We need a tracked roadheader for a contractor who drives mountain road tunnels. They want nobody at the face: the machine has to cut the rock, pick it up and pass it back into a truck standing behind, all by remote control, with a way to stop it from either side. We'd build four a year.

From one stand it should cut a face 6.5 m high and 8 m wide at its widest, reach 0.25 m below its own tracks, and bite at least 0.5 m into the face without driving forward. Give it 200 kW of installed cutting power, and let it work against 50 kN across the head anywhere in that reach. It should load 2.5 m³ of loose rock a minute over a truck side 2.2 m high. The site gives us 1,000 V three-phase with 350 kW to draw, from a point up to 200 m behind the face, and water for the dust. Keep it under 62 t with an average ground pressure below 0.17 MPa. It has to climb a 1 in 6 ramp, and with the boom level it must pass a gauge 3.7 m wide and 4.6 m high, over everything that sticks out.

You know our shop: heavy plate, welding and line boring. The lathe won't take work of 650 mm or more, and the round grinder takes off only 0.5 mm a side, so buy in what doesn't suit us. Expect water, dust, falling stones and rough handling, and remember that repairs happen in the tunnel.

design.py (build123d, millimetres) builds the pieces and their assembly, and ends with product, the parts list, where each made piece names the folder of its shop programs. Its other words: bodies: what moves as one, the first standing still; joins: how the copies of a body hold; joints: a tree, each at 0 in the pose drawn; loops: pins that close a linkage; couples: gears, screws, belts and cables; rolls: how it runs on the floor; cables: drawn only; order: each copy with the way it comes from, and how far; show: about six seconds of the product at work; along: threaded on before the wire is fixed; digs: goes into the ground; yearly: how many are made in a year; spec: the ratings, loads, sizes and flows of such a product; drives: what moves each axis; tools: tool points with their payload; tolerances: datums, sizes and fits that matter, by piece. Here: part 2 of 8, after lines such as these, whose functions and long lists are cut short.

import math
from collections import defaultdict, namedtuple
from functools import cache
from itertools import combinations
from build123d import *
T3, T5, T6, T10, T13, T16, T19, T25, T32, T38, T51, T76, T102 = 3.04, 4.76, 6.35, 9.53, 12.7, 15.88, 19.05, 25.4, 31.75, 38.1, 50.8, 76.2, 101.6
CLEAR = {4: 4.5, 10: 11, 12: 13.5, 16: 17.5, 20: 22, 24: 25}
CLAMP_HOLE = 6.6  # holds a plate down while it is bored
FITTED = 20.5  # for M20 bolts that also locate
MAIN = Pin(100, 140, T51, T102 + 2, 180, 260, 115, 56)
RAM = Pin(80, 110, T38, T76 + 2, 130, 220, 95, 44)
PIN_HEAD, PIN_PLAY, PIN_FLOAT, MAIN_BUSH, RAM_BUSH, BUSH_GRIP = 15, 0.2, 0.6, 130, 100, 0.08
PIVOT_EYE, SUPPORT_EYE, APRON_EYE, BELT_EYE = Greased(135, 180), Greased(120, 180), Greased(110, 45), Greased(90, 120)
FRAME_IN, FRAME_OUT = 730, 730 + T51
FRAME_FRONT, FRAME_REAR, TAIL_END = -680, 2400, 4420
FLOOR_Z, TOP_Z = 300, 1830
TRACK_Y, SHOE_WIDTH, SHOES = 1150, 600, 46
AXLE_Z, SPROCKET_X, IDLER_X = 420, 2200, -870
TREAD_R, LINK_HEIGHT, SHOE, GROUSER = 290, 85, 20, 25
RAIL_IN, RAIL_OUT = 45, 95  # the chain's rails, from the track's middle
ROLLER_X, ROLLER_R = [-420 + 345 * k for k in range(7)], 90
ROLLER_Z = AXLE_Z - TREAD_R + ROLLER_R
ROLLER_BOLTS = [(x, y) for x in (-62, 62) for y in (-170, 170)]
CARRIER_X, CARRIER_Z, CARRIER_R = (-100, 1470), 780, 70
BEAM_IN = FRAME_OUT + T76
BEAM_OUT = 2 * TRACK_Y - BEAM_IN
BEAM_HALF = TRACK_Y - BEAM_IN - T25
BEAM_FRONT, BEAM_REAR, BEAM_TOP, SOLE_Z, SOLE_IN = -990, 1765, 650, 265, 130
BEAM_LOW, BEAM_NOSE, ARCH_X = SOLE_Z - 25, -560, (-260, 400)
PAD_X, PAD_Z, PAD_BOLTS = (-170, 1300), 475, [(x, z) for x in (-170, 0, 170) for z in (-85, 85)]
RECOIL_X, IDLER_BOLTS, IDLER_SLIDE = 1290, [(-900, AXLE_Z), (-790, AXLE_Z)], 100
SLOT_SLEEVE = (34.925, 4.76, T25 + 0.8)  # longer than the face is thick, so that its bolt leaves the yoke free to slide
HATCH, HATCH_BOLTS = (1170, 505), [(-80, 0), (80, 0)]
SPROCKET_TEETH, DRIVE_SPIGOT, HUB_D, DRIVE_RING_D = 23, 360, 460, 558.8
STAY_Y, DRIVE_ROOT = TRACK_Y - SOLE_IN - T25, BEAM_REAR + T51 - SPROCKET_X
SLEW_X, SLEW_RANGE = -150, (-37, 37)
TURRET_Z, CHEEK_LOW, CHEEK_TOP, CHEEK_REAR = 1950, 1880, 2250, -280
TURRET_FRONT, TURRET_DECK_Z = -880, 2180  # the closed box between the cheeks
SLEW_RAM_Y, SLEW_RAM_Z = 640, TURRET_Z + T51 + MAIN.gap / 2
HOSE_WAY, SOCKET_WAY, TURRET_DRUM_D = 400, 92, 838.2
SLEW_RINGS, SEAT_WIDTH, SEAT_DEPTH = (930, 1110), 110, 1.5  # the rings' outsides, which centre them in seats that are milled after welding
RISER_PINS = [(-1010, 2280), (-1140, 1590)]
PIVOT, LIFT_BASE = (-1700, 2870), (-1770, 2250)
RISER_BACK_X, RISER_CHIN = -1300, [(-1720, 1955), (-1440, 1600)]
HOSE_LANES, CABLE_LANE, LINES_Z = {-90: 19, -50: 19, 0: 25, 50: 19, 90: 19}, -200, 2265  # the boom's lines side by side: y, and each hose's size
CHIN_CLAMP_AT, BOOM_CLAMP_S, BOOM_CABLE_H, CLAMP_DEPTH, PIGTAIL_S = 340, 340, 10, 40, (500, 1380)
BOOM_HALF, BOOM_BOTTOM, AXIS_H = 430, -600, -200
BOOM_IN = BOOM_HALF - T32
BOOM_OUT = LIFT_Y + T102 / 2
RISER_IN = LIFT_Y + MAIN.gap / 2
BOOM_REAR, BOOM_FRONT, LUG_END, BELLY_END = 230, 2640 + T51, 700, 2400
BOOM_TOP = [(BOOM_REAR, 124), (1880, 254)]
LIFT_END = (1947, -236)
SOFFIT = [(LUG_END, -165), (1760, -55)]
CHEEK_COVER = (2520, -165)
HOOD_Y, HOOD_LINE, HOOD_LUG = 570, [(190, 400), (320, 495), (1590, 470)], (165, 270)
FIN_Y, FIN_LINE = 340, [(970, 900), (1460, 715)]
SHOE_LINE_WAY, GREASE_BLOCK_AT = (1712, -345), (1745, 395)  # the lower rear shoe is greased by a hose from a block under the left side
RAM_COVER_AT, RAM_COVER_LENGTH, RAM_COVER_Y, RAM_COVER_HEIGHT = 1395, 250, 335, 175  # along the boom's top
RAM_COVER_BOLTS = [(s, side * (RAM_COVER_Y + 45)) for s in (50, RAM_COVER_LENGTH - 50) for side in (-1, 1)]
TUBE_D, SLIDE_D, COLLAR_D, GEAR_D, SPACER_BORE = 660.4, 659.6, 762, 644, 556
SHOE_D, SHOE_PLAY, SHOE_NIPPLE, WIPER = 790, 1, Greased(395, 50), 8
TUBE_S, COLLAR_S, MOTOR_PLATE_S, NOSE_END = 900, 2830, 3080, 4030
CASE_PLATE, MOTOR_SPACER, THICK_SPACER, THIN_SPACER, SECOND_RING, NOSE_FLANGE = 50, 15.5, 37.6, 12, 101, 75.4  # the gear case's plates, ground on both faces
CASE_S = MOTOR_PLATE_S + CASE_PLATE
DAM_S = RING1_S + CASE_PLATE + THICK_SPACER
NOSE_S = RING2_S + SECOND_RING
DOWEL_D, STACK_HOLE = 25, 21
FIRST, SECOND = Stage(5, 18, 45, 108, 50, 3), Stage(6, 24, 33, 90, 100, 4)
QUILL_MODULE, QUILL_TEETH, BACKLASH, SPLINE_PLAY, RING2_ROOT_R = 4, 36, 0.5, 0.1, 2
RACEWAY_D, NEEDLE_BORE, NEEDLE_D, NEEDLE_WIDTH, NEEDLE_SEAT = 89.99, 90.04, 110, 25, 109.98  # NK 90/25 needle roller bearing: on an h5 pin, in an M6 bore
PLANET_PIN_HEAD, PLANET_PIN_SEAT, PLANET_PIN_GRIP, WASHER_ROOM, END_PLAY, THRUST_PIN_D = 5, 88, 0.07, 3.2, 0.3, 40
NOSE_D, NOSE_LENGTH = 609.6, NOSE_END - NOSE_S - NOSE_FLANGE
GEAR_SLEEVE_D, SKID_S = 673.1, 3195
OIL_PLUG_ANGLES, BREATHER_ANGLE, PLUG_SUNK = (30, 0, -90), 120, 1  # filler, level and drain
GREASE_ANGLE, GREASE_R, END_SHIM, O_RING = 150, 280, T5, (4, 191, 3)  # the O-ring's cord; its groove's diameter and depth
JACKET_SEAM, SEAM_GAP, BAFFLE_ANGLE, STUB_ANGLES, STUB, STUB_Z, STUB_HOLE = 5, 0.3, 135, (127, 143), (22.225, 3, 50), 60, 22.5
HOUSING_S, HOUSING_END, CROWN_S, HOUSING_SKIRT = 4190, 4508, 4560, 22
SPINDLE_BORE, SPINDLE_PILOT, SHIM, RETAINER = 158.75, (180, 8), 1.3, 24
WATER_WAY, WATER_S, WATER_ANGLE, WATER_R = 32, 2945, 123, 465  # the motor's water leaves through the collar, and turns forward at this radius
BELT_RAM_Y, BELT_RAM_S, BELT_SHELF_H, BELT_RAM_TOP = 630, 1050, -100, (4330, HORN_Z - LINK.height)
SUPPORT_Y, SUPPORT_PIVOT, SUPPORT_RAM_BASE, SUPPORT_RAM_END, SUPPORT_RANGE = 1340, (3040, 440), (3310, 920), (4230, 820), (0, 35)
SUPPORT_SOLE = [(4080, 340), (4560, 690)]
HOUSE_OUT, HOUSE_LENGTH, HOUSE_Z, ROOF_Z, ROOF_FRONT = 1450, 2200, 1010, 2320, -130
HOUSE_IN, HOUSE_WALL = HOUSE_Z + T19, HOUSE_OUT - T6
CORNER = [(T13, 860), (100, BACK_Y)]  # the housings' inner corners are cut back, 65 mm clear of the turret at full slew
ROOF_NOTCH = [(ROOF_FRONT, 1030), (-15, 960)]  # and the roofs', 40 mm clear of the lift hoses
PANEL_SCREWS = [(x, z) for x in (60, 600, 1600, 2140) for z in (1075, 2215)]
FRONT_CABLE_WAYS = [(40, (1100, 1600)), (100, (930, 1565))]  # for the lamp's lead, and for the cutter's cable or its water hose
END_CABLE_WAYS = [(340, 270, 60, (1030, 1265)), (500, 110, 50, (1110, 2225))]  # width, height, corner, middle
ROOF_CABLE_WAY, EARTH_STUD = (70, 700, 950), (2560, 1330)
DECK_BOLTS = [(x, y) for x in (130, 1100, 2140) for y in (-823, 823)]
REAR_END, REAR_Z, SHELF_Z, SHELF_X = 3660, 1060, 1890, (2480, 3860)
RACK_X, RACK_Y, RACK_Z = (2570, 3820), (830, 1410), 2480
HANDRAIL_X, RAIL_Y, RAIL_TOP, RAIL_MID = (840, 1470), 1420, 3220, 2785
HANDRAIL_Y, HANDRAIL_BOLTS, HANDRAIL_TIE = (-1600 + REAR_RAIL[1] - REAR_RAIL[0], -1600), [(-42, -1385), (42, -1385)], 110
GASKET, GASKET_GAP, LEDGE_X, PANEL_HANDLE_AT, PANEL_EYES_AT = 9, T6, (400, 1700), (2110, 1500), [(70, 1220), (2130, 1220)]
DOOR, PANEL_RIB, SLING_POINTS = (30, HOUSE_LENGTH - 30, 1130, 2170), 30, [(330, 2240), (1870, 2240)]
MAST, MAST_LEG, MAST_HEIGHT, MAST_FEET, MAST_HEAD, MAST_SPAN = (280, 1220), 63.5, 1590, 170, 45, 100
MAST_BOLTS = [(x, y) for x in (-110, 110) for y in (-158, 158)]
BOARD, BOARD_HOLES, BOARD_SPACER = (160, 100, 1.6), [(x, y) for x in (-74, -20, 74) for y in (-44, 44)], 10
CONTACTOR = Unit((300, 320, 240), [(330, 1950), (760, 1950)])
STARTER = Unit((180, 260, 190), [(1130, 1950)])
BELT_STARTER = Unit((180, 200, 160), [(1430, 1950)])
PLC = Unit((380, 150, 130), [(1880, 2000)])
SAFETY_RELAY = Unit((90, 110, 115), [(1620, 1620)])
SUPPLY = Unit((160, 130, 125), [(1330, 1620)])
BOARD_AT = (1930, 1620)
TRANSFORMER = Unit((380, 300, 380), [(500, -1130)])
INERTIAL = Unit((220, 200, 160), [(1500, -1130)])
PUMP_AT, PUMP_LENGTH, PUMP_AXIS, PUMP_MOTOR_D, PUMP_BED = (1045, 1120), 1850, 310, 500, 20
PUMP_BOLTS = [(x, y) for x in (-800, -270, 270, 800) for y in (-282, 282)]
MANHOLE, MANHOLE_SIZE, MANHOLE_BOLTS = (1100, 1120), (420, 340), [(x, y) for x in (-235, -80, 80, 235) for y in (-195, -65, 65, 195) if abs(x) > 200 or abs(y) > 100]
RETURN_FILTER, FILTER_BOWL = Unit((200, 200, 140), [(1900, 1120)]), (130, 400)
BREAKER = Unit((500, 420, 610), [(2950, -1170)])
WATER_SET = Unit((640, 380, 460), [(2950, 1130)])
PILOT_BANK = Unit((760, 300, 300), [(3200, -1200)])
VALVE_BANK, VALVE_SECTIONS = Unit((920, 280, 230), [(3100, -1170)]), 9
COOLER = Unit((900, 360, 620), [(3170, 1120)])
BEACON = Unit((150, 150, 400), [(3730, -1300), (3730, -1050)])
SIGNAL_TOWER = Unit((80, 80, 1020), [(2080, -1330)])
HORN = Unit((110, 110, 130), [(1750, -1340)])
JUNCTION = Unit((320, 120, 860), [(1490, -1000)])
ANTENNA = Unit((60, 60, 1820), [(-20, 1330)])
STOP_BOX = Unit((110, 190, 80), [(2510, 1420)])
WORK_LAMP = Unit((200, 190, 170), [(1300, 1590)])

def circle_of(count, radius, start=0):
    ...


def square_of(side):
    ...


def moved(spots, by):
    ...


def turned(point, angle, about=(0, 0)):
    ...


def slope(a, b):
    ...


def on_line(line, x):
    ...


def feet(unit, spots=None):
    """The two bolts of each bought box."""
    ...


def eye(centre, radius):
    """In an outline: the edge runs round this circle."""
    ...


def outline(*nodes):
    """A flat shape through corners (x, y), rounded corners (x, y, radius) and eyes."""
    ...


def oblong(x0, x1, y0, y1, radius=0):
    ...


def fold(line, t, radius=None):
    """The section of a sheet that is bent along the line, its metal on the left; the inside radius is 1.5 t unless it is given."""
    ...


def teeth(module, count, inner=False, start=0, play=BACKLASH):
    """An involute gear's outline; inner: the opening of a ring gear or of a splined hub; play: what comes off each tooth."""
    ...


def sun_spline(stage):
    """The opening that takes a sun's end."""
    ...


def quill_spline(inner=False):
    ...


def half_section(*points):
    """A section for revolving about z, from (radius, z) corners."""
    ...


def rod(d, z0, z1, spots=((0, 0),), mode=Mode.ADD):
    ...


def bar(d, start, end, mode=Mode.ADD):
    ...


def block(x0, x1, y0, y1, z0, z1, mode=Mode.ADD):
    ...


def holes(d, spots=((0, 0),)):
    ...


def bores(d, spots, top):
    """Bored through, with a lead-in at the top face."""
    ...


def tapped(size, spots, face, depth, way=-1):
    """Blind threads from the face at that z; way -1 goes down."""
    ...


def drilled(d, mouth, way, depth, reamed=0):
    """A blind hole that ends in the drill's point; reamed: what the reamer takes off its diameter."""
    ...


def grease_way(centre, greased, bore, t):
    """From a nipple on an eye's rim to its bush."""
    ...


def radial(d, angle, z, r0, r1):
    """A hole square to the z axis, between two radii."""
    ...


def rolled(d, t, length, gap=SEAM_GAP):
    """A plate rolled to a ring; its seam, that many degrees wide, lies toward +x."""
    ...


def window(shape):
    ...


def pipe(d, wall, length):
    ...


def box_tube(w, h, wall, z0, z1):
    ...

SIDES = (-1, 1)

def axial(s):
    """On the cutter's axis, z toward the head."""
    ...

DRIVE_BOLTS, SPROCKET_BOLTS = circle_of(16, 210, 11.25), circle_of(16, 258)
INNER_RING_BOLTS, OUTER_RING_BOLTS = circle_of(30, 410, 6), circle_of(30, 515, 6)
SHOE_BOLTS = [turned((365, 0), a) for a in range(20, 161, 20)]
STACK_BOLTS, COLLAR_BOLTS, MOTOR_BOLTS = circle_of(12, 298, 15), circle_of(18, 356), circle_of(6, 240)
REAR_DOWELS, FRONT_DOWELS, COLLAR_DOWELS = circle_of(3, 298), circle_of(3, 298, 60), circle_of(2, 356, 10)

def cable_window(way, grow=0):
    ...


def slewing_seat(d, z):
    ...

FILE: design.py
@cache
def make_horn_plate():
    with BuildPart() as p:
        extrude(outline((BELT_RAM_TOP[0] - 90, 520), (TAIL_END, 520), (TAIL_END, FRAME_OUT), (4180, FRAME_OUT)), T38)
    return p.part


# ---- Side housings: switchgear on the left, oil on the right

DOOR_IN = HOUSE_WALL - GASKET_GAP - T13


@cache
def make_left_floor():
    with BuildPart() as p:
        extrude(oblong(0, HOUSE_LENGTH, -HOUSE_WALL, -FRAME_OUT), T19)
        holes(12, feet(TRANSFORMER) + feet(INERTIAL))
    return p.part


@cache
def make_right_floor():
    with BuildPart() as p:
        extrude(oblong(0, HOUSE_LENGTH, FRAME_OUT, HOUSE_WALL), T19)
        holes(16, moved(PUMP_BOLTS, PUMP_AT))
    return p.part


@cache
def make_front_wall():
    with BuildPart() as p:
        extrude(outline((FRAME_OUT, HOUSE_IN), (DOOR_IN, HOUSE_IN), (DOOR_IN, ROOF_Z), (CORNER[0][1], ROOF_Z), (CORNER[0][1], TOP_Z), (FRAME_OUT, TOP_Z)), T13)
        holes(12, feet(WORK_LAMP))
        for hole, spot in FRONT_CABLE_WAYS:
            holes(hole, [spot])
    return p.part


@cache
def make_end_wall():
    with BuildPart() as p:
        extrude(oblong(FRAME_OUT, DOOR_IN, HOUSE_IN, ROOF_Z), T13)
        for way in END_CABLE_WAYS:
            window(Pos(way[3]) * cable_window(way))
    return p.part


@cache
def make_mounting_wall():
    with BuildPart() as p:
        extrude(oblong(CORNER[1][0], HOUSE_LENGTH - T13, HOUSE_IN, ROOF_Z), T13)
        holes(12, feet(CONTACTOR) + feet(STARTER) + feet(BELT_STARTER) + feet(PLC) + feet(SAFETY_RELAY) + feet(SUPPLY))
        holes(4, moved(BOARD_HOLES, BOARD_AT))
    return p.part


@cache
def make_splash_wall():
    with BuildPart() as p:
        extrude(oblong(CORNER[1][0], HOUSE_LENGTH - T13, HOUSE_IN, ROOF_Z), T5)
    return p.part


CORNER_SKEW = math.degrees(math.asin(T6 / math.dist(*CORNER)))


@cache
def make_corner_plate():
    with BuildPart() as p:
        extrude(oblong(0, T6 / math.tan(math.radians(CORNER_SKEW)), HOUSE_IN, ROOF_Z), T6)
    return p.part


@cache
def make_door_frame():
    with BuildPart() as p:
        extrude(oblong(0, HOUSE_LENGTH, HOUSE_IN, ROOF_Z), T13)
        window(oblong(*DOOR, 20))
        holes(12, PANEL_SCREWS)
    return p.part


@cache
def make_side_panel():
    with BuildPart() as p:
        extrude(oblong(0, HOUSE_LENGTH, HOUSE_Z, ROOF_Z - 45, 10), T6)
        holes(CLEAR[12], PANEL_SCREWS)
        holes(12, SLING_POINTS)  # for the hoist's two swivel eyes, well above the centre of gravity
    return p.part


@cache
def make_panel_rib():  # along the top and the bottom, it keeps the panel flat between its screws and under the ladder
    with BuildPart() as p:
        extrude(oblong(DOOR[0] + 30, DOOR[1] - 30, HOUSE_WALL - PANEL_RIB, HOUSE_WALL), T13)
    return p.part


@cache
def make_panel_stop():  # under each screw, it sets the gasket's squeeze
    with BuildPart() as p:
        rod(34, 0, GASKET_GAP)
        holes(CLEAR[12])
    return p.part


@cache
def make_sling_boss():
    with BuildPart() as p:
        rod(50, 0, GASKET_GAP)
        holes(12)
    return p.part


@cache
def make_panel_gasket():  # all screws lie outside it
    front, rear, low, high = DOOR
    with BuildPart() as p:
        extrude(oblong(front - 26, rear + 26, low - 26, high + 26, 30), GASKET)
        window(oblong(front - 3, rear + 3, low - 3, high + 3, 22))
    return p.part


@cache
def make_panel_ledge():  # the panel stands on it while its screws are out
    with BuildPart() as p:
        extrude(oblong(-60, 60, HOUSE_WALL - 50, HOUSE_OUT + 15, 8), T6)
    return p.part


@cache
def make_panel_eye():  # takes a tag line while the panel hangs from the hoist
    with BuildPart() as p:
        extrude(outline((0, -45), eye((50, 0), 32), (0, 45)), T13)
        holes(30, [(50, 0)])
    return p.part


PANEL_HANDLE = [(0, -75, 0), (0, -75, 70), (0, 75, 70), (0, 75, 0)], 30, 15.875


@cache
def make_panel_handle():
    corners, radius, d = PANEL_HANDLE
    with BuildPart() as p:
        with BuildLine(mode=Mode.PRIVATE) as path:
            FilletPolyline(*corners, radius=radius)
        sweep(Pos(corners[0]) * Face(Wire.make_circle(d / 2)), path=path.wire())
    return p.part


def manhole(grow):
    length, width = (size / 2 + grow for size in MANHOLE_SIZE)
    return oblong(-length, length, -width, width, 40)


def roof_plate(side):
    corners = [(ROOF_FRONT, HOUSE_OUT), *ROOF_NOTCH, (ROOF_NOTCH[1][0], FRAME_OUT), (HOUSE_LENGTH, FRAME_OUT), (HOUSE_LENGTH, HOUSE_OUT)]
    extrude(outline(*[(x, side * y) for x, y in corners]), T13)
    holes(12, [spot for spot in DECK_BOLTS if spot[1] * side > 0] + moved(MAST_BOLTS, (MAST[0], side * MAST[1])))


@cache
def make_left_roof():
    with BuildPart() as p:
        roof_plate(-1)
        holes(ROOF_CABLE_WAY[0], [(ROOF_CABLE_WAY[1], -ROOF_CABLE_WAY[2])])
        holes(12, feet(SIGNAL_TOWER) + feet(HORN) + feet(JUNCTION) + [spot for x in HANDRAIL_X for spot in moved(HANDRAIL_BOLTS, (x, 0))])
    return p.part


@cache
def make_right_roof():  # it is the tank's top too
    with BuildPart() as p:
        roof_plate(1)
        holes(12, feet(ANTENNA) + feet(RETURN_FILTER) + moved(MANHOLE_BOLTS, MANHOLE))
        holes(FILTER_BOWL[0] + 5, RETURN_FILTER.spots)
        window(Pos(MANHOLE) * manhole(0))
    return p.part


# ---- Rear housings and supports

@cache
def make_support_cheek():
    with BuildPart() as p:
        extrude(outline((FRAME_REAR, REAR_Z), (FRAME_REAR, 1000), (2790, 610), (2790, 490), (2980, 320, 60), (3170, 330, 60), (3410, 880, 60), (3410, REAR_Z)), T51)
        bores(MAIN.d, [SUPPORT_PIVOT, SUPPORT_RAM_BASE], T51)
        holes(CLAMP_HOLE, [(2560, 960), (2900, 580), (3200, 680), (3180, 1010)])
    return p.part


@cache
def make_cheek_plate():
    with BuildPart() as p:
        extrude(oblong(-150, 150, -85, 85, 8), T10)
    return p.part


@cache
def make_support_gusset():
    inner = SUPPORT_Y - MAIN.gap / 2 - T51
    with BuildPart() as p:
        extrude(oblong(FRAME_OUT, inner, 620, REAR_Z), T51)
    return p.part


@cache
def make_rear_floor():
    with BuildPart() as p:
        extrude(oblong(FRAME_REAR, REAR_END, FRAME_OUT, HOUSE_OUT + 10), T25)
        holes(12, feet(WATER_SET) + [(x, -y) for x, y in feet(BREAKER)] + [EARTH_STUD])
        holes(120, [(3500, 1100)])  # hose way to the support
    return p.part


@cache
def make_rear_panel():
    with BuildPart() as p:
        extrude(oblong(FRAME_REAR, REAR_END, REAR_Z + T25, SHELF_Z), T13)
        window(oblong(2600, 3290, REAR_Z + T25 + 15, 1760, 70))
        holes(12, feet(STOP_BOX))
        holes(30, STOP_BOX.spots)
    return p.part


@cache
def make_rear_end_wall():
    with BuildPart() as p:
        extrude(oblong(FRAME_OUT, HOUSE_OUT - T13, REAR_Z + T25, SHELF_Z), T13)
    return p.part


@cache
def make_shelf():
    with BuildPart() as p:
        extrude(oblong(*SHELF_X, FRAME_OUT, HOUSE_OUT + 20), T19)
        holes(12, feet(COOLER) + [(x, -y) for x, y in feet(PILOT_BANK)])
        window(oblong(2620, 3700, FRAME_OUT + 20, 900, 40))  # hose way
    return p.part


@cache
def make_shelf_kerb():
    with BuildPart() as p:
        extrude(oblong(*SHELF_X, 0, 60), T10)
    return p.part


@cache
def make_rack_post():
    with BuildPart() as p:
        box_tube(50.8, 50.8, 4, 0, RACK_Z - SHELF_Z - T19)
    return p.part


@cache
def make_rack_top():
    with BuildPart() as p:
        extrude(oblong(RACK_X[0] - 40, RACK_X[1] + 40, -RACK_Y[1] - 40, -RACK_Y[0] + 40, 15), T25)
        holes(12, feet(VALVE_BANK) + feet(BEACON))
        window(oblong(2620, 3600, -960, -830, 40))  # hose way
    return p.part


@cache
def make_support_arm():
    with BuildPart() as p:
        extrude(outline(eye(SUPPORT_PIVOT, SUPPORT_EYE.rim), SUPPORT_SOLE[0], SUPPORT_SOLE[1], (4470, 760), (4200, 640, 80), (3360, 570)), T102)
        bores(MAIN_BUSH, [SUPPORT_PIVOT], T102)
        grease_way(SUPPORT_PIVOT, SUPPORT_EYE, MAIN_BUSH, T102)
        holes(CLAMP_HOLE, [(3200, 400), (3200, 500), (4100, 480)])
    return p.part


@cache
def make_support_ear():
    with BuildPart() as p:
        extrude(outline(eye(SUPPORT_RAM_END, 125), (4100, 590), (4250, 500), (4500, 690)), T51)
        bores(MAIN.d, [SUPPORT_RAM_END], T51)
        holes(CLAMP_HOLE, [(4180, 640), (4390, 700)])
    return p.part


@cache
def make_support_foot():
    with BuildPart() as p:
        extrude(oblong(0, math.dist(*SUPPORT_SOLE) + 40, -130, 130, 30), T25)
    return p.part


# ================================================================ Crawlers

TRACK_WHEELS = [((IDLER_X, AXLE_Z), TREAD_R), ((SPROCKET_X, AXLE_Z), TREAD_R), *(((x, CARRIER_Z), CARRIER_R) for x in CARRIER_X[::-1])]


def track_line(out):
    """The track's loop, that far outside the rails' running face."""
    return outline(*(eye(centre, radius + out) for centre, radius in TRACK_WHEELS))


@cache
def make_track():  # the chain's bushes are left out
    path = track_line(LINK_HEIGHT + SHOE).outer_wire()
    spots = lambda phase: [Pos(path @ u) * Rot(0, 0, slope((0, 0), tuple(path % u))) for u in ((k + phase) / SHOES for k in range(SHOES))]
    with BuildSketch() as shoes:
        add(track_line(LINK_HEIGHT + SHOE))
        with Locations(*spots(0.28), *spots(0.72)):
            Rectangle(22, 2 * GROUSER - 0.4)
        with Locations(*spots(0)):
            Rectangle(16, 3 * SHOE, mode=Mode.SUBTRACT)
        add(track_line(LINK_HEIGHT), mode=Mode.SUBTRACT)
    with BuildPart() as p:
        extrude(track_line(LINK_HEIGHT + 8), RAIL_OUT, both=True)
        extrude(track_line(0), RAIL_OUT, both=True, mode=Mode.SUBTRACT)
        extrude(track_line(LINK_HEIGHT), RAIL_IN, both=True, mode=Mode.SUBTRACT)
        extrude(shoes.sketch, SHOE_WIDTH / 2, both=True)
    return p.part


@cache
def make_track_web():
    with BuildPart() as p:
        extrude(oblong(BEAM_FRONT, BEAM_REAR, BEAM_LOW, BEAM_TOP), T25)
    return p.part


@cache
def make_slot_washer():
    with BuildPart() as p:
        rod(64, 0, T5)
        holes(CLEAR[24])
    return p.part


@cache
def make_slot_sleeve():
    with BuildPart() as p:
        pipe(*SLOT_SLEEVE)
    return p.part


@cache
def make_track_face():
    with BuildPart() as p:
        extrude(oblong(BEAM_FRONT, BEAM_REAR, BEAM_LOW, BEAM_TOP), T25)
        window(outline(eye(moved(IDLER_BOLTS, (-40, 0))[0], 18), eye(moved(IDLER_BOLTS, (80, 0))[1], 18)))
        window(oblong(HATCH[0] - 55, HATCH[0] + 55, HATCH[1] - 35, HATCH[1] + 35, 20))
        holes(12, moved(HATCH_BOLTS, HATCH))
    return p.part


@cache
def make_track_top():
    with BuildPart() as p:
        extrude(oblong(BEAM_NOSE, BEAM_REAR, BEAM_IN, BEAM_OUT + 30), T25)
    return p.part


@cache
def make_track_sole():
    with BuildPart() as p:
        extrude(oblong(BEAM_FRONT, BEAM_REAR, SOLE_IN, BEAM_HALF), T25)
        holes(20, [(x + dx, dy) for x in ROLLER_X for dx, dy in ROLLER_BOLTS if dy > 0])
    return p.part


def beam_section(t):
    """The inside of the crawler's beam, clear of the rollers."""
    extrude(oblong(-BEAM_HALF, BEAM_HALF, SOLE_Z + T25, BEAM_TOP), t)
    window(oblong(-SOLE_IN, SOLE_IN, SOLE_Z, 335, 8))


@cache
def make_track_rib():  # the recoil spring bears on it
    with BuildPart() as p:
        beam_section(T51)
        holes(CLEAR[24], [(0, AXLE_Z)])
    return p.part


@cache
def make_track_arch():
    with BuildPart() as p:
        beam_section(T25)
        window(oblong(-100, 100, SOLE_Z, 545, 30))
    return p.part


@cache
def make_idler_rail():  # holds the idler's slide down on the sole
    with BuildPart() as p:
        extrude(oblong(BEAM_FRONT, BEAM_NOSE, BEAM_HALF - 80, BEAM_HALF), T51)
    return p.part


@cache
def make_track_stay():  # carries the drive cheek's thrust on into the beam
    with BuildPart() as p:
        extrude(oblong(RECOIL_X + T51, BEAM_REAR, SOLE_Z + T25, BEAM_TOP), T25)
    return p.part


@cache
def make_track_end():
    with BuildPart() as p:
        extrude(oblong(BEAM_IN, BEAM_OUT + 30, BEAM_LOW, BEAM_TOP + T25), T51)
    return p.part


@cache
def make_track_lip():
    with BuildPart() as p:
        extrude(oblong(BEAM_NOSE, BEAM_REAR, BEAM_OUT, BEAM_OUT + 30), T19)
    return p.part


@cache
def make_track_pad():
    with BuildPart() as p:
        extrude(oblong(-240, 240, -155, 155, 20), T76)
        holes(24, PAD_BOLTS)
    return p.part


@cache
def make_drive_plate():
    with BuildPart() as p:
        extrude(outline(eye((0, 0), 290), (DRIVE_ROOT, BEAM_TOP + T25 - AXLE_Z), (DRIVE_ROOT, BEAM_LOW - AXLE_Z)), T38)
        bores(DRIVE_SPIGOT, [(0, 0)], T38)
        holes(CLEAR[20], DRIVE_BOLTS)
        holes(CLAMP_HOLE, circle_of(4, 243))
    return p.part


@cache
def make_drive_ring():  # with the drive plate and the cheek it boxes the final drive in
    with BuildPart() as p:
        pipe(DRIVE_RING_D, T25, STAY_Y + T25 - BEAM_IN - T38)
    return p.part


@cache
def make_drive_cheek():
    with BuildPart() as p:
        extrude(oblong(DRIVE_ROOT, -140, BEAM_LOW - AXLE_Z, BEAM_TOP - AXLE_Z), T25)
        holes(DRIVE_RING_D + 0.1)
    return p.part


@cache
def make_carrier_post():
    with BuildPart() as p:
        extrude(oblong(-50, 50, BEAM_TOP + T25 - CARRIER_Z, 45, 8), T25)
        holes(CLEAR[20])
    return p.part


@cache
def make_track_gusset():
    with BuildPart() as p:
        extrude(outline((BEAM_OUT, 440), (BEAM_OUT + 12, 440), (BEAM_OUT + 30, 560), (BEAM_OUT + 30, BEAM_TOP), (BEAM_OUT, BEAM_TOP)), T19)
    return p.part


@cache
def make_step():
    with BuildPart() as p:
        extrude(outline((690, BEAM_OUT), (1010, BEAM_OUT), (1010, 1600, 20), (690, 1600, 20)), T19)
    return p.part


@cache
def make_hatch():
    with BuildPart() as p:
        extrude(oblong(-100, 100, -60, 60, 8), T10)
        holes(CLEAR[12], HATCH_BOLTS)
    return p.part


@cache
def make_sprocket():
    tip = TREAD_R + LINK_HEIGHT - 0.3
    gap = outline(eye((tip - 40, 0), 28), (tip + 10, -40), (tip + 10, 40))
    with BuildPart() as p:
        rod(2 * tip, 0, T76)
        with BuildSketch() as gaps:
            with PolarLocations(0, SPROCKET_TEETH):
                add(gap)
        window(gaps.sketch)
        bores(HUB_D + 0.2, [(0, 0)], T76)
        holes(CLEAR[20], SPROCKET_BOLTS)
        holes(CLAMP_HOLE, circle_of(4, 270, 11.25))
    return p.part


HUB_FACE = TRACK_Y - T76 / 2 - BEAM_IN - T38  # the sprocket's seat, from the drive plate


@cache
def make_final_drive_case():
    with BuildPart() as p:
        revolve(half_section((0, -95), (150, -95), (150, -T38), (DRIVE_SPIGOT / 2 - 0.05, -T38), (DRIVE_SPIGOT / 2 - 0.05, 0), (240, 0), (240, 40), (190, 40), (190, 150), (140, 150), (140, 400), (0, 400)))
        rod(20, 0, 40, DRIVE_BOLTS, Mode.SUBTRACT)
    return p.part


@cache
def make_final_drive_hub():
    with BuildPart() as p:
        revolve(half_section((140.1, 150.5), (225, 150.5), (225, HUB_FACE - 40), (284, HUB_FACE - 40), (284, HUB_FACE), (HUB_D / 2, HUB_FACE), (HUB_D / 2, 530, 15), (165, 530), (165, 670, 10),
                             (110, 670), (110, 700), (0, 700), (0, 400.5), (140.1, 400.5)))
        rod(20, HUB_FACE - 40, HUB_FACE, SPROCKET_BOLTS, Mode.SUBTRACT)
        rod(26, 690, 700, mode=Mode.SUBTRACT)  # oil plug
        rod(24, 670, 682, circle_of(10, 134))  # the cover's screws
    return p.part


@cache
def make_track_roller():
    with BuildPart() as p:
        revolve(half_section((0, -125), (ROLLER_R + 15, -125), (ROLLER_R + 15, -RAIL_OUT - 0.5), (ROLLER_R - 0.1, -RAIL_OUT - 0.5), (ROLLER_R - 0.1, RAIL_OUT + 0.5), (ROLLER_R + 15, RAIL_OUT + 0.5), (ROLLER_R + 15, 125), (0, 125)))
        rod(70, -210, 210)
        for way in SIDES:
            block(-85, 85, 10, SOLE_Z - ROLLER_Z, *sorted((way * SOLE_IN, way * 210)))
        for x, z in ROLLER_BOLTS:
            bar(CLEAR[20], (x, 0, z), (x, 60, z), Mode.SUBTRACT)
    return p.part


@cache
def make_carrier_roller():
    with BuildPart() as p:
        rod(2 * CARRIER_R - 0.2, -RAIL_OUT - 20, RAIL_OUT + 20)
        rod(56, -BEAM_HALF, BEAM_HALF)
        for way in SIDES:
            tapped(20, [(0, 0)], way * BEAM_HALF, 40, -way)
    return p.part


@cache
def make_idler_wheel():
    with BuildPart() as p:
        half = [(45.1, 100), (80, 100), (100, 30), (230, 30), (250, RAIL_OUT), (TREAD_R - 0.2, RAIL_OUT), (TREAD_R - 0.2, RAIL_IN - 1), (TREAD_R + 30, RAIL_IN - 5)]
        revolve(half_section(*half, *[(r, -z) for r, z in half[::-1]]))
    return p.part

@cache
def make_idler_yoke():  # slides, crosshead, recoil spring, push rod and grease cylinder
    low, reach, valve = SOLE_Z + T25 + 0.3 - AXLE_Z, RECOIL_X - IDLER_X, moved([HATCH], (-IDLER_X, -AXLE_Z))[0]
    with BuildPart() as p:
        rod(90, -SOLE_IN, SOLE_IN)
        for way in SIDES:
            block(-100, 100, low, IDLER_SLIDE, *sorted((way * 101, way * (BEAM_HALF - 0.3))))
            block(100, 400, -60, 60, *sorted((way * 130, way * 190)))
        block(340, 400, -60, 60, -130, 130)
        bar(160, (400, 0, 0), (1200, 0, 0))
        bar(90, (1200, 0, 0), (reach - 400, 0, 0))
        bar(140, (reach - 400, 0, 0), (reach, 0, 0))
        block(valve[0] - 20, valve[0] + 20, 0, valve[1] + 20, -20, 20)
        rod(22, -90, 90, [valve])  # the grease valve, behind the hatch
        bar(24, (reach - 45, 0, 0), (reach, 0, 0), Mode.SUBTRACT)
        for way in SIDES:
            tapped(24, moved(IDLER_BOLTS, (-IDLER_X, -AXLE_Z)), way * (BEAM_HALF - 0.3), 45, -way)
    return p.part


# ================================================================ Turret and riser

TURRET_FORK = T51 + 2
TURRET_CHEEKS = (RISER_IN - 1 - T51, RISER_IN - 1 + TURRET_FORK)


@cache
def make_slewing_inner_ring():
    with BuildPart() as p:
        pipe(SLEW_RINGS[0], 100, TURRET_Z - TOP_Z - 10 + SEAT_DEPTH)
        tapped(24, INNER_RING_BOLTS, 0, 55, 1)
    return p.part


@cache
def make_slewing_outer_ring():
    with BuildPart() as p:
        pipe(SLEW_RINGS[1], 89.8, TURRET_Z - TOP_Z - 25 + SEAT_DEPTH)
        holes(CLEAR[24], OUTER_RING_BOLTS)
    return p.part


SLEW_EAR = [eye((0, SLEW_RAM_Y), 110), (CHEEK_REAR - SLEW_X, TURRET_CHEEKS[1] + T51), (CHEEK_REAR - SLEW_X, TURRET_CHEEKS[0])]


def turret_plate(*rear):
    """From the turret's front between the cheeks, and round the right half of its rear; the left is the same."""
    right = [*rear, (TURRET_FRONT - SLEW_X, TURRET_CHEEKS[0])]
    extrude(outline(*right, *[(n[0], -n[1], *n[2:]) for n in right[::-1]]), T51)
    holes(HOSE_WAY)


@cache
def make_turret_base():
    with BuildPart() as p:
        turret_plate((590, 200, 250), (380, 470, 200), *SLEW_EAR)
        bores(MAIN.d, [(0, side * SLEW_RAM_Y) for side in SIDES], T51)
        holes(24, OUTER_RING_BOLTS)
        holes(CLAMP_HOLE, square_of(480))
        slewing_seat(SLEW_RINGS[1], 0)
    return p.part


@cache
def make_turret_deck():
    with BuildPart() as p:
        turret_plate((460, 230, 150), (-80, TURRET_CHEEKS[0] - 20, 80), (-80, SLEW_EAR[1][1]), *SLEW_EAR[1:])
    return p.part


@cache
def make_slew_lug():  # with the base, it forks the slew cylinder's eye
    with BuildPart() as p:
        extrude(outline((320, 260), (340, 290), *SLEW_EAR, (-300, TURRET_CHEEKS[0]), (-300, 260)), T51)
        holes(TURRET_DRUM_D + 0.1)
        bores(MAIN.d, [(0, SLEW_RAM_Y)], T51)
        holes(CLAMP_HOLE, [(-230, 480), (0, 490), (160, 460)])
    return p.part


@cache
def make_turret_drum():
    with BuildPart() as p:
        pipe(TURRET_DRUM_D, T25, TURRET_DECK_Z - TURRET_Z - T51)
    return p.part


@cache
def make_turret_wall():
    with BuildPart() as p:
        extrude(oblong(-TURRET_CHEEKS[0], TURRET_CHEEKS[0], TURRET_Z + T51, TURRET_DECK_Z), T38)
    return p.part


CHEEK_ROOT = [(-840, 1690), (-665, CHEEK_LOW, 150), (CHEEK_REAR, CHEEK_LOW), (CHEEK_REAR, CHEEK_TOP), (-680, CHEEK_TOP, 150)]


@cache
def make_turret_cheek():
    upper, lower = RISER_PINS
    with BuildPart() as p:
        extrude(outline(*CHEEK_ROOT, eye(upper, 165), (-980, 2040, 70), (-980, 1930, 70), eye(lower, 100)), T51)
        bores(RAM.d, RISER_PINS, T51)
        holes(CLAMP_HOLE, [(-880, 2250), (-400, 2150), (-1000, 1690), (-760, 1950)])
    return p.part


@cache
def make_turret_filler():  # welded all round between two cheeks, it makes one solid arm of them and sets the fork's width
    with BuildPart() as p:
        extrude(outline(*CHEEK_ROOT, (-850, 2340), (-850, 2150, 100), (-950, 2000, 100), (-950, 1720)), TURRET_FORK)
        holes(CLAMP_HOLE, [(-900, 1780), (-900, 1980), (-810, 2250), (-680, 1950), (-680, 2190), (-550, 1930), (-550, 2200), (-440, 2060), (-330, 1930), (-330, 2200)])
    return p.part


@cache
def make_turret_lid():
    with BuildPart() as p:
        extrude(oblong(-600, CHEEK_REAR, TURRET_CHEEKS[0], TURRET_CHEEKS[1] + T51), T19)
    return p.part


def hose_window(grow=0):
    return oblong(-115 - grow, 115 + grow, -28 - grow, 28 + grow, 20)


@cache
def make_hose_clamp():  # it lies over a window, and keeps the hoses off its edges
    with BuildPart() as p:
        extrude(hose_window(15), CLAMP_DEPTH)
        for lane, d in HOSE_LANES.items():
            holes(d, [(lane, 0)])
    return p.part


@cache
def make_cable_clamp():
    with BuildPart() as p:
        extrude(oblong(-52, 52, -52, 52, 15), CLAMP_DEPTH)
        holes(50)
    return p.part


RISER_FRONT = [RISER_CHIN[1], RISER_CHIN[0], eye(LIFT_BASE, 130), (-1735, 2420, 60), (-1735, 2600, 100), eye(PIVOT, 175)]


@cache
def make_riser_side():
    upper, lower = RISER_PINS
    with BuildPart() as p:
        extrude(outline(*RISER_FRONT, (-1440, 3070, 200), (-1260, 2930, 200), (-1120, 2630), eye(upper, 125), (-1170, 2130, 80), (-1160, 1800, 200), eye(lower, 95), (-1380, 1540, 80)), T51)
        bores(MAIN.d, [PIVOT, LIFT_BASE], T51)
        bores(RAM.d, RISER_PINS, T51)
        holes(CLAMP_HOLE, [(-1560, 2960), (-1620, 2250), (-1200, 2400), (-1300, 1680)])
    return p.part


@cache
def make_riser_web():
    with BuildPart() as p:
        extrude(outline(*RISER_FRONT, (-1500, 3040, 150), (RISER_BACK_X, 2750), (RISER_BACK_X, 1700)), T51)
        bores(MAIN.d, [PIVOT, LIFT_BASE], T51)
        holes(CLAMP_HOLE, [(-1540, 2900), (-1620, 2250), (-1600, 2600), (-1420, 1800)])
    return p.part


@cache
def make_riser_back():
    with BuildPart() as p:
        extrude(oblong(-RISER_IN, RISER_IN, 1720, 2720), T38)
        window(Pos(0, LINES_Z) * hose_window())
        holes(70, [(CABLE_LANE, LINES_Z)])
    return p.part


@cache
def make_riser_chin():
    with BuildPart() as p:
        extrude(oblong(0, math.dist(*RISER_CHIN), -RISER_IN - T51, RISER_IN + T51), T38)
        window(Pos(CHIN_CLAMP_AT, 0) * Rot(0, 0, 90) * hose_window())
    return p.part


@cache
def make_hose_guide():  # a saddle that keeps the hoses flat on the plate
    with BuildPart() as p:
        extrude(outline((-62, 0), (-46, 0), (-46, 28, 8), (46, 28, 8), (46, 0), (62, 0), (62, 44, 12), (-62, 44, 12)), T16)
    return p.part


# ================================================================ Boom

BOOM_BROW = [(BOOM_FRONT, 0), (2420, 0, 30), (2350, 170), (2240, 254), BOOM_TOP[1]]
KEY_HEIGHT, KEY_DEPTH = T51, T38


@cache
def make_boom_side():
    with BuildPart() as p:
        extrude(outline((BOOM_REAR, BOOM_BOTTOM), (BOOM_FRONT, BOOM_BOTTOM), *BOOM_BROW, BOOM_TOP[0]), T32)
        holes(170, [LIFT_END])  # for the pin's cap
        holes(80, [(2070, 30)])
    return p.part


@cache
def make_boom_cheek():
    with BuildPart() as p:
        extrude(outline((LUG_END, -190), (1180, -160, 300), (1780, -70, 100), (2100, -70, 40), (2130, -380), (2340, -480), (BOOM_FRONT, -430), *BOOM_BROW, on_line(BOOM_TOP, LUG_END)), T25)
        holes(80, [(2070, 30)])
        holes(20, [CHEEK_COVER])
    return p.part


@cache
def make_boom_top():
    with BuildPart() as p:
        extrude(oblong(0, math.dist(*BOOM_TOP), -BOOM_OUT, BOOM_OUT), T25)
        window(oblong(150, 900, -250, 250, 80))  # hose and cable way
        holes(12, moved(RAM_COVER_BOLTS, (RAM_COVER_AT, 0)))
    return p.part


@cache
def make_boom_bottom():
    with BuildPart() as p:
        extrude(oblong(BOOM_REAR, BOOM_FRONT, -BOOM_HALF, BOOM_HALF), T25)
        window(Pos(BOOM_CLAMP_S, 0) * Rot(0, 0, 90) * hose_window())
        holes(70, [SHOE_LINE_WAY])
        for s in (1100, 1420):
            window(oblong(s, s + 220, -260, 260, 60))  # let fines fall out
    return p.part


@cache
def make_boom_end():
    with BuildPart() as p:
        extrude(oblong(-BOOM_IN, BOOM_IN, BOOM_BOTTOM, BOOM_TOP[0][1]), T25)
        window(oblong(-280, 280, -460, -110, 100))  # hand hole
        holes(70, [(-CABLE_LANE, BOOM_CABLE_H)])
    return p.part


@cache
def make_guide_plate():
    low, high = BOOM_BOTTOM - AXIS_H, 400
    with BuildPart() as p:
        extrude(outline((-BOOM_IN, low), (BOOM_IN, low), (BOOM_IN, 200), (200, high), (-200, high), (-BOOM_IN, 200)), T51)
        holes(SLIDE_D + 24)
        window(oblong(-SLIDE_D / 2 - KEY_DEPTH - 8, SLIDE_D / 2 + KEY_DEPTH + 8, -KEY_HEIGHT / 2 - 10, KEY_HEIGHT / 2 + 10))
        holes(20, SHOE_BOLTS + [(x, -y) for x, y in SHOE_BOLTS])
    return p.part


def half_ring(bore, t, gap):
    """Round half of the slide tube, that far from the keys."""
    pipe(SHOE_D, (SHOE_D - bore) / 2, t)
    split(bisect_by=Plane((0, KEY_HEIGHT / 2 + gap, 0), z_dir=(0, 1, 0)))
    holes(FITTED, SHOE_BOLTS)


@cache
def make_guide_shoe():  # bears the slide tube, and its ends bear the keys
    with BuildPart() as p:
        half_ring(SLIDE_D + SHOE_PLAY, T51, SHOE_PLAY / 2)
        chamfer(edges().filter_by(Axis.Z).group_by(Axis.Y)[0].sort_by(Axis.X)[1:3], 9)  # clear of the keys' welds
        grease_way((0, 0), SHOE_NIPPLE, SLIDE_D, T51)
    return p.part


@cache
def make_slide_wiper():
    with BuildPart() as p:
        half_ring(SLIDE_D + 0.04, WIPER, 0.1)
    return p.part


@cache
def make_pivot_lug():
    with BuildPart() as p:
        extrude(outline(eye((0, 0), PIVOT_EYE.rim), (BOOM_REAR + 20, -205), (LUG_END, -190), on_line(BOOM_TOP, LUG_END), BOOM_TOP[0], (BOOM_REAR - 30, BOOM_TOP[0][1] - 4)), T102)
        bores(MAIN_BUSH, [(0, 0)], T102)
        grease_way((0, 0), PIVOT_EYE, MAIN_BUSH, T102)
        holes(CLAMP_HOLE, [(130, -90), (130, 70), (560, -20)])
    return p.part


@cache
def make_lug_spacer():
    with BuildPart() as p:
        extrude(oblong(BOOM_REAR + 60, LUG_END - 20, -160, 100, 20), T76)
    return p.part


@cache
def make_boom_soffit():
    with BuildPart() as p:
        extrude(oblong(0, math.dist(*SOFFIT), BOOM_HALF, BOOM_OUT - T25), T19)
    return p.part


@cache
def make_boom_rib():
    with BuildPart() as p:
        extrude(oblong(BOOM_HALF, BOOM_OUT - T25, -420, -10), T25)
    return p.part


@cache
def make_lift_ear():
    with BuildPart() as p:
        extrude(outline(eye(LIFT_END, 145), (2200, -390), (2320, -490), (2380, -440), (2380, -50, 30), (1960, -30, 60)), T51)
        bores(MAIN.d, [LIFT_END], T51)
        holes(CLAMP_HOLE, [(2080, -120), (2080, -310), (2300, -250)])
    return p.part


@cache
def make_ear_pad():
    with BuildPart() as p:
        extrude(outline(eye(LIFT_END, 130), (2300, -400), (2360, -400), (2360, -70), (1960, -60)), T25)
        holes(170, [LIFT_END])
    return p.part


@cache
def make_wiper_cover():  # shields the edge of the wiper and the front shoes from falling rock
    with BuildPart() as p:
        extrude(oblong(2590, BOOM_FRONT + 25, -280, -10, 10), T38)
    return p.part


@cache
def make_rubbing_plate():
    with BuildPart() as p:
        extrude(oblong(1800, BELLY_END, -BOOM_HALF + 15, BOOM_HALF - 15, 30), T38)
    return p.part


@cache
def make_grease_block():
    with BuildPart() as p:
        extrude(oblong(-20, 20, -45, 0), T25)
        holes(10, [(0, -27)])
    return p.part


BELLY_GUARD = [(-400, 0), (-400, -75), (400, -75), (400, 0)], T10, 620


@cache
def make_belly_guard():
    line, t, length = BELLY_GUARD
    with BuildPart() as p:
        extrude(fold(line, t), length)
    return p.part


@cache
def make_hood_side():
    floor = lambda s: (s, on_line(BOOM_TOP, s)[1] + T25 / math.cos(math.radians(slope(*BOOM_TOP))))
    front, (s0, h0), (s1, h1) = HOOD_LINE[2], HOOD_LINE[0], HOOD_LINE[1]
    with BuildPart() as p:
        extrude(outline(floor(BOOM_REAR), floor(front[0]), front, (s1, h1, 1.5 * T10), (s0, h0), (s0 + 15, 250)), T10)
    return p.part


HOOD_ROOF = HOOD_LINE, T10, 2 * HOOD_Y


@cache
def make_hood_roof():
    line, t, length = HOOD_ROOF
    with BuildPart() as p:
        extrude(fold(line, t), length)
    return p.part


@cache
def make_fin():
    floor = lambda s: (s, on_line(HOOD_LINE[1:], s)[1] + T10 + 0.1)
    with BuildPart() as p:
        extrude(outline(floor(920), floor(1450), FIN_LINE[1], FIN_LINE[0]), T13)
    return p.part


@cache
def make_fin_top():
    with BuildPart() as p:
        extrude(oblong(-20, math.dist(*FIN_LINE), -FIN_Y - T13, FIN_Y + T13), T13)
    return p.part


RAM_COVER = [(-RAM_COVER_Y - 70, 0), (-RAM_COVER_Y, 0), (-RAM_COVER_Y, RAM_COVER_HEIGHT), (RAM_COVER_Y, RAM_COVER_HEIGHT), (RAM_COVER_Y, 0), (RAM_COVER_Y + 70, 0)], T6, RAM_COVER_LENGTH


@cache
def make_ram_cover():  # over the telescope cylinders' rear eyes
    line, t, length = RAM_COVER
    with BuildPart() as p:
        extrude(fold(line, t), length)
        for s, y in RAM_COVER_BOLTS:
            bar(CLEAR[12], (y, 0, s), (y, t, s), Mode.SUBTRACT)
    return p.part


# ================================================================ Cutter unit

@cache
def make_slide_tube():  # too large for the lathe, it is ground from cold-sized tube
    with BuildPart() as p:
        rod(SLIDE_D, 0, COLLAR_S - TUBE_S)
        holes(TUBE_D - 2 * T25)
    return p.part


@cache
def make_slide_key():
    with BuildPart() as p:
        block(-KEY_DEPTH / 2, KEY_DEPTH / 2, -KEY_HEIGHT / 2, KEY_HEIGHT / 2, 0, COLLAR_S - TUBE_S - 50)
    return p.part


@cache
def make_collar_ring():
    with BuildPart() as p:
        pipe(COLLAR_D, (COLLAR_D - TUBE_D) / 2 + T25, T51)
    return p.part


@cache
def make_collar():
    length = MOTOR_PLATE_S - COLLAR_S - T51
    with BuildPart() as p:
        pipe(COLLAR_D, T51, length)
        tapped(20, COLLAR_BOLTS, length, 45)
        for spot in COLLAR_DOWELS:
            drilled(DOWEL_D, (*spot, length), (0, 0, -1), 95, 0.5)
        radial(WATER_WAY, WATER_ANGLE, WATER_S - COLLAR_S - T51, COLLAR_D / 4, COLLAR_D)
    return p.part


@cache
def make_motor_plate():  # from here to the nose flange the ground faces are dowelled and joined with flange sealant, and hold the gear oil
    with BuildPart() as p:
        rod(COLLAR_D, 0, CASE_PLATE)
        bores(180, [(0, 0)], CASE_PLATE)
        holes(STACK_HOLE, STACK_BOLTS)
        holes(CLEAR[20], COLLAR_BOLTS)
        holes(20, MOTOR_BOLTS)
        holes(DOWEL_D, REAR_DOWELS + COLLAR_DOWELS)
        holes(CLAMP_HOLE, circle_of(3, 170, 30))
    return p.part


MOTOR_LENGTH, SUN1_SOCKET = 1350, 100


@cache
def make_cutter_stator():  # z = 0 is the face of its flange
    with BuildPart() as p:
        revolve(half_section((70.1, T51 - 2), (89.95, T51 - 2), (89.95, 0), (270, 0), (270, -35), (200, -35), (200, -190), (285, -220), (285, 60 - MOTOR_LENGTH), (240, -MOTOR_LENGTH), (0, -MOTOR_LENGTH),
                             (0, 49.5 - MOTOR_LENGTH), (70.1, 49.5 - MOTOR_LENGTH), (70.1, 150 - MOTOR_LENGTH), (171, 150 - MOTOR_LENGTH), (171, -300), (70.1, -300)))
        rod(CLEAR[20], -35, 0, MOTOR_BOLTS, Mode.SUBTRACT)
        block(-170, 170, -110, 110, -MOTOR_LENGTH - 160, -MOTOR_LENGTH)  # terminal box
    return p.part


@cache
def make_cutter_rotor():
    with BuildPart() as p:
        rod(140, 50 - MOTOR_LENGTH, T51 - 2)
        rod(340, 150.5 - MOTOR_LENGTH, -300.5)
        extrude(Pos(0, 0, T51) * sun_spline(FIRST), -SUN1_SOCKET, mode=Mode.SUBTRACT)
    return p.part


def orbit(stage):
    return stage.module * (stage.sun + stage.planet) / 2


def ring_opening(stage, root_radius=0):
    opening = teeth(stage.module, stage.ring, inner=True, start=0 if stage.planet % 2 else 180 / stage.ring)
    roots = opening.vertices().sort_by(lambda corner: Vector(corner).length)[-2 * stage.ring:]
    return opening.fillet_2d(root_radius, roots) if root_radius else opening


def planet_angles(stage):
    """A planet meshes with both sun and ring only at whole steps, so four stand in two opposite pairs, half a step off square."""
    steps = stage.sun + stage.ring
    return [360 * (k * steps // stage.planets) / steps for k in range(stage.planets)]


def planet_seats(stage):
    return [turned((orbit(stage), 0), a) for a in planet_angles(stage)]


def planet_places(stage, s):
    return [axial(s) * Rot(0, 0, a) * Pos(orbit(stage), 0, 0) * Rot(0, 0, 180 - (180 - a * stage.sun) / stage.planet) for a in planet_angles(stage)]


def behind_planet(s):
    """From the face that a thrust ring lies on, over the pins' heads and their washers, to the planets."""
    return s + T3 + END_PLAY + PLANET_PIN_HEAD + WASHER_ROOM


# Rearward, each carrier bears with its pins' heads on bronze; forward, the first bears on the oil dam, and the second through the quill sleeve on the spindle.
# The nose is a weldment, true to 3 mm in its length: one shim behind the sleeve and one ahead of the quill are picked and ground to suit it.
PLANET1_S = behind_planet(CASE_S)
CARRIER1_S = PLANET1_S + FIRST.width + WASHER_ROOM
PLANET2_S = behind_planet(DAM_S)
CARRIER2_S = PLANET2_S + SECOND.width + WASHER_ROOM
SUN1_S, THRUST_PIN_OUT = MOTOR_PLATE_S + T51 - SUN1_SOCKET + END_PLAY, 2.5
SUN2_LENGTH = CARRIER2_S - END_PLAY - THRUST_PIN_OUT - CARRIER1_S
SUN1_LENGTH, QUILL_LENGTH = CARRIER1_S - THRUST_PIN_OUT - END_PLAY - SUN1_S, CROWN_S + T76 - END_SHIM - END_PLAY - CARRIER2_S
SLEEVE_S = CARRIER2_S + T76 + END_PLAY + END_SHIM


@cache
def make_first_sun():
    with BuildPart() as p:
        extrude(teeth(FIRST.module, FIRST.sun), SUN1_LENGTH)
    return p.part


@cache
def make_second_sun():  # carburised and ground
    with BuildPart() as p:
        extrude(teeth(SECOND.module, SECOND.sun), SUN2_LENGTH)
        holes(THRUST_PIN_D)
    return p.part


@cache
def make_thrust_pin():  # through the second sun: the first sun and the quill run on its ends
    with BuildPart() as p:
        rod(THRUST_PIN_D + 0.05, -THRUST_PIN_OUT, SUN2_LENGTH + THRUST_PIN_OUT)
        chamfer(edges().filter_by(GeomType.CIRCLE), 1)
    return p.part


@cache
def make_thrust_ring():
    with BuildPart() as p:
        rod(SPACER_BORE - 1, 0, T3)
        holes(200)
        holes(40, circle_of(6, 245, 30))  # oil ways
    return p.part


@cache
def make_planet_washer():
    with BuildPart() as p:
        rod(130, 0, T3)
        holes(90.4)
    return p.part


@cache
def make_first_planet():
    with BuildPart() as p:
        extrude(teeth(FIRST.module, FIRST.planet), FIRST.width)
        holes(NEEDLE_SEAT)
    return p.part


@cache
def make_second_planet():  # carburised, and ground as a set to one tooth thickness
    with BuildPart() as p:
        extrude(teeth(SECOND.module, SECOND.planet), SECOND.width)
        holes(NEEDLE_SEAT)
    return p.part


def case_plate(t, dowels):
    rod(GEAR_D, 0, t)
    holes(STACK_HOLE, STACK_BOLTS)
    holes(DOWEL_D, dowels)


@cache
def make_first_ring():
    with BuildPart() as p:
        case_plate(CASE_PLATE, REAR_DOWELS)
        window(ring_opening(FIRST))
    return p.part


@cache
def make_second_ring():  # quenched and tempered, its teeth nitrided
    with BuildPart() as p:
        case_plate(SECOND_RING, FRONT_DOWELS)
        window(ring_opening(SECOND, RING2_ROOT_R))
    return p.part


@cache
def make_motor_spacer():
    with BuildPart() as p:
        case_plate(MOTOR_SPACER, REAR_DOWELS)
        holes(SPACER_BORE)
    return p.part


@cache
def make_oil_dam():  # clamped in the case between the stages: nose down, it keeps the first stage's oil within 100 mm of the axis
    with BuildPart() as p:
        case_plate(T3, FRONT_DOWELS)
        holes(DOWEL_D + 1, FRONT_DOWELS)
        holes(200)
        holes(40, circle_of(4, 245)[:3])  # oil and air pass at the filling level and above it
    return p.part


@cache
def make_thin_spacer():
    with BuildPart() as p:
        case_plate(THIN_SPACER, FRONT_DOWELS)
        holes(SPACER_BORE)
    return p.part


@cache
def make_thick_spacer():
    with BuildPart() as p:
        case_plate(THICK_SPACER, REAR_DOWELS + FRONT_DOWELS)
        holes(SPACER_BORE)
    return p.part


def planet_carrier(stage, t, spline):
    rod(2 * orbit(stage) + 140, 0, t)
    window(spline)
    bores(PLANET_PIN_SEAT, planet_seats(stage), t)
    holes(CLAMP_HOLE, circle_of(stage.planets, orbit(stage), 180 / stage.planets))


@cache
def make_first_carrier():
    with BuildPart() as p:
        planet_carrier(FIRST, T38, sun_spline(SECOND))
    return p.part


@cache
def make_second_carrier():
    with BuildPart() as p:
        planet_carrier(SECOND, T76, quill_spline(inner=True))
    return p.part


def planet_pin(stage, t):
    """The raceway ends in a shoulder; only the thinner seat is pressed into the carrier."""
    r, seat, race = RACEWAY_D / 2, (PLANET_PIN_SEAT + PLANET_PIN_GRIP) / 2, stage.width + 2 * WASHER_ROOM
    end = race + t - 0.5
    revolve(half_section((0, -PLANET_PIN_HEAD), (54, -PLANET_PIN_HEAD), (55, 1 - PLANET_PIN_HEAD), (55, 0), (r, 0), (r, race), (seat, race), (seat, end - 2), (seat - 2, end), (0, end)))


@cache
def make_first_planet_pin():
    with BuildPart() as p:
        planet_pin(FIRST, T38)
    return p.part


@cache
def make_second_planet_pin():
    with BuildPart() as p:
        planet_pin(SECOND, T76)
    return p.part


@cache
def make_needle_bearing():
    with BuildPart() as p:
        rod(NEEDLE_D, 0, NEEDLE_WIDTH)
        holes(NEEDLE_BORE)
    return p.part


@cache
def make_quill():  # a splined shaft from the reducer to the head
    with BuildPart() as p:
        extrude(quill_spline(), QUILL_LENGTH)
    return p.part


@cache
def make_quill_sleeve():
    with BuildPart() as p:
        pipe(165.1, T6, HOUSING_S - RETAINER - SLEEVE_S)
    return p.part


@cache
def make_sleeve_shim():  # 1.5 to 8 mm, for 0.6 of end float in the second carrier
    with BuildPart() as p:
        pipe(180, 13.5, END_SHIM)
    return p.part


@cache
def make_quill_shim():  # 1.5 to 8 mm, for 1.2 of end float in the suns and the quill
    with BuildPart() as p:
        rod(136, 0, END_SHIM)
    return p.part


@cache
def make_gear_sleeve():
    with BuildPart() as p:
        pipe(GEAR_SLEEVE_D, 11.112, NOSE_S - CASE_S - 1)
    return p.part


@cache
def make_nose_flange():  # its dowel holes are reamed after welding, through the second ring, which is set true to the spindle housing
    with BuildPart() as p:
        pipe(TUBE_D, (TUBE_D - SPACER_BORE - 4) / 2, NOSE_FLANGE)
        tapped(20, STACK_BOLTS, 0, 45, 1)
        for spot in FRONT_DOWELS:
            drilled(DOWEL_D, (*spot, 0), (0, 0, 1), 40, 0.5)
        for angle in OIL_PLUG_ANGLES:
            radial(24, angle, NOSE_FLANGE / 2, TUBE_D / 4, TUBE_D)
    return p.part


@cache
def make_nose():
    with BuildPart() as p:
        pipe(NOSE_D, T19, NOSE_LENGTH)
    return p.part


@cache
def make_water_jacket():  # the spray water runs round between it and the nose, and cools the gear oil
    with BuildPart() as p:
        rolled(TUBE_D, T6, NOSE_LENGTH)
        for angle in STUB_ANGLES:
            radial(STUB_HOLE, angle - JACKET_SEAM, STUB_Z, TUBE_D / 4, TUBE_D)
    return p.part


@cache
def make_jacket_baffle():
    with BuildPart() as p:
        block(-T19 / 2, T19 / 2, -T6 / 2, T6 / 2, 0, NOSE_LENGTH)
    return p.part


@cache
def make_water_stub():
    with BuildPart() as p:
        pipe(*STUB)
    return p.part


@cache
def make_oil_plug():  # DIN 906, M24 x 1.5: it seals in its thread, and lies below the face; the thread's taper is left out
    with BuildPart() as p:
        rod(24, -12, 0)
        extrude(outline(*circle_of(6, 12 / math.sqrt(3))), -6.5, mode=Mode.SUBTRACT)
    return p.part


@cache
def make_breather():
    with BuildPart() as p:
        extrude(outline(*circle_of(6, 30 / math.sqrt(3))), 10)
        rod(28, 10, 24)
        rod(24, -14, 0)
    return p.part
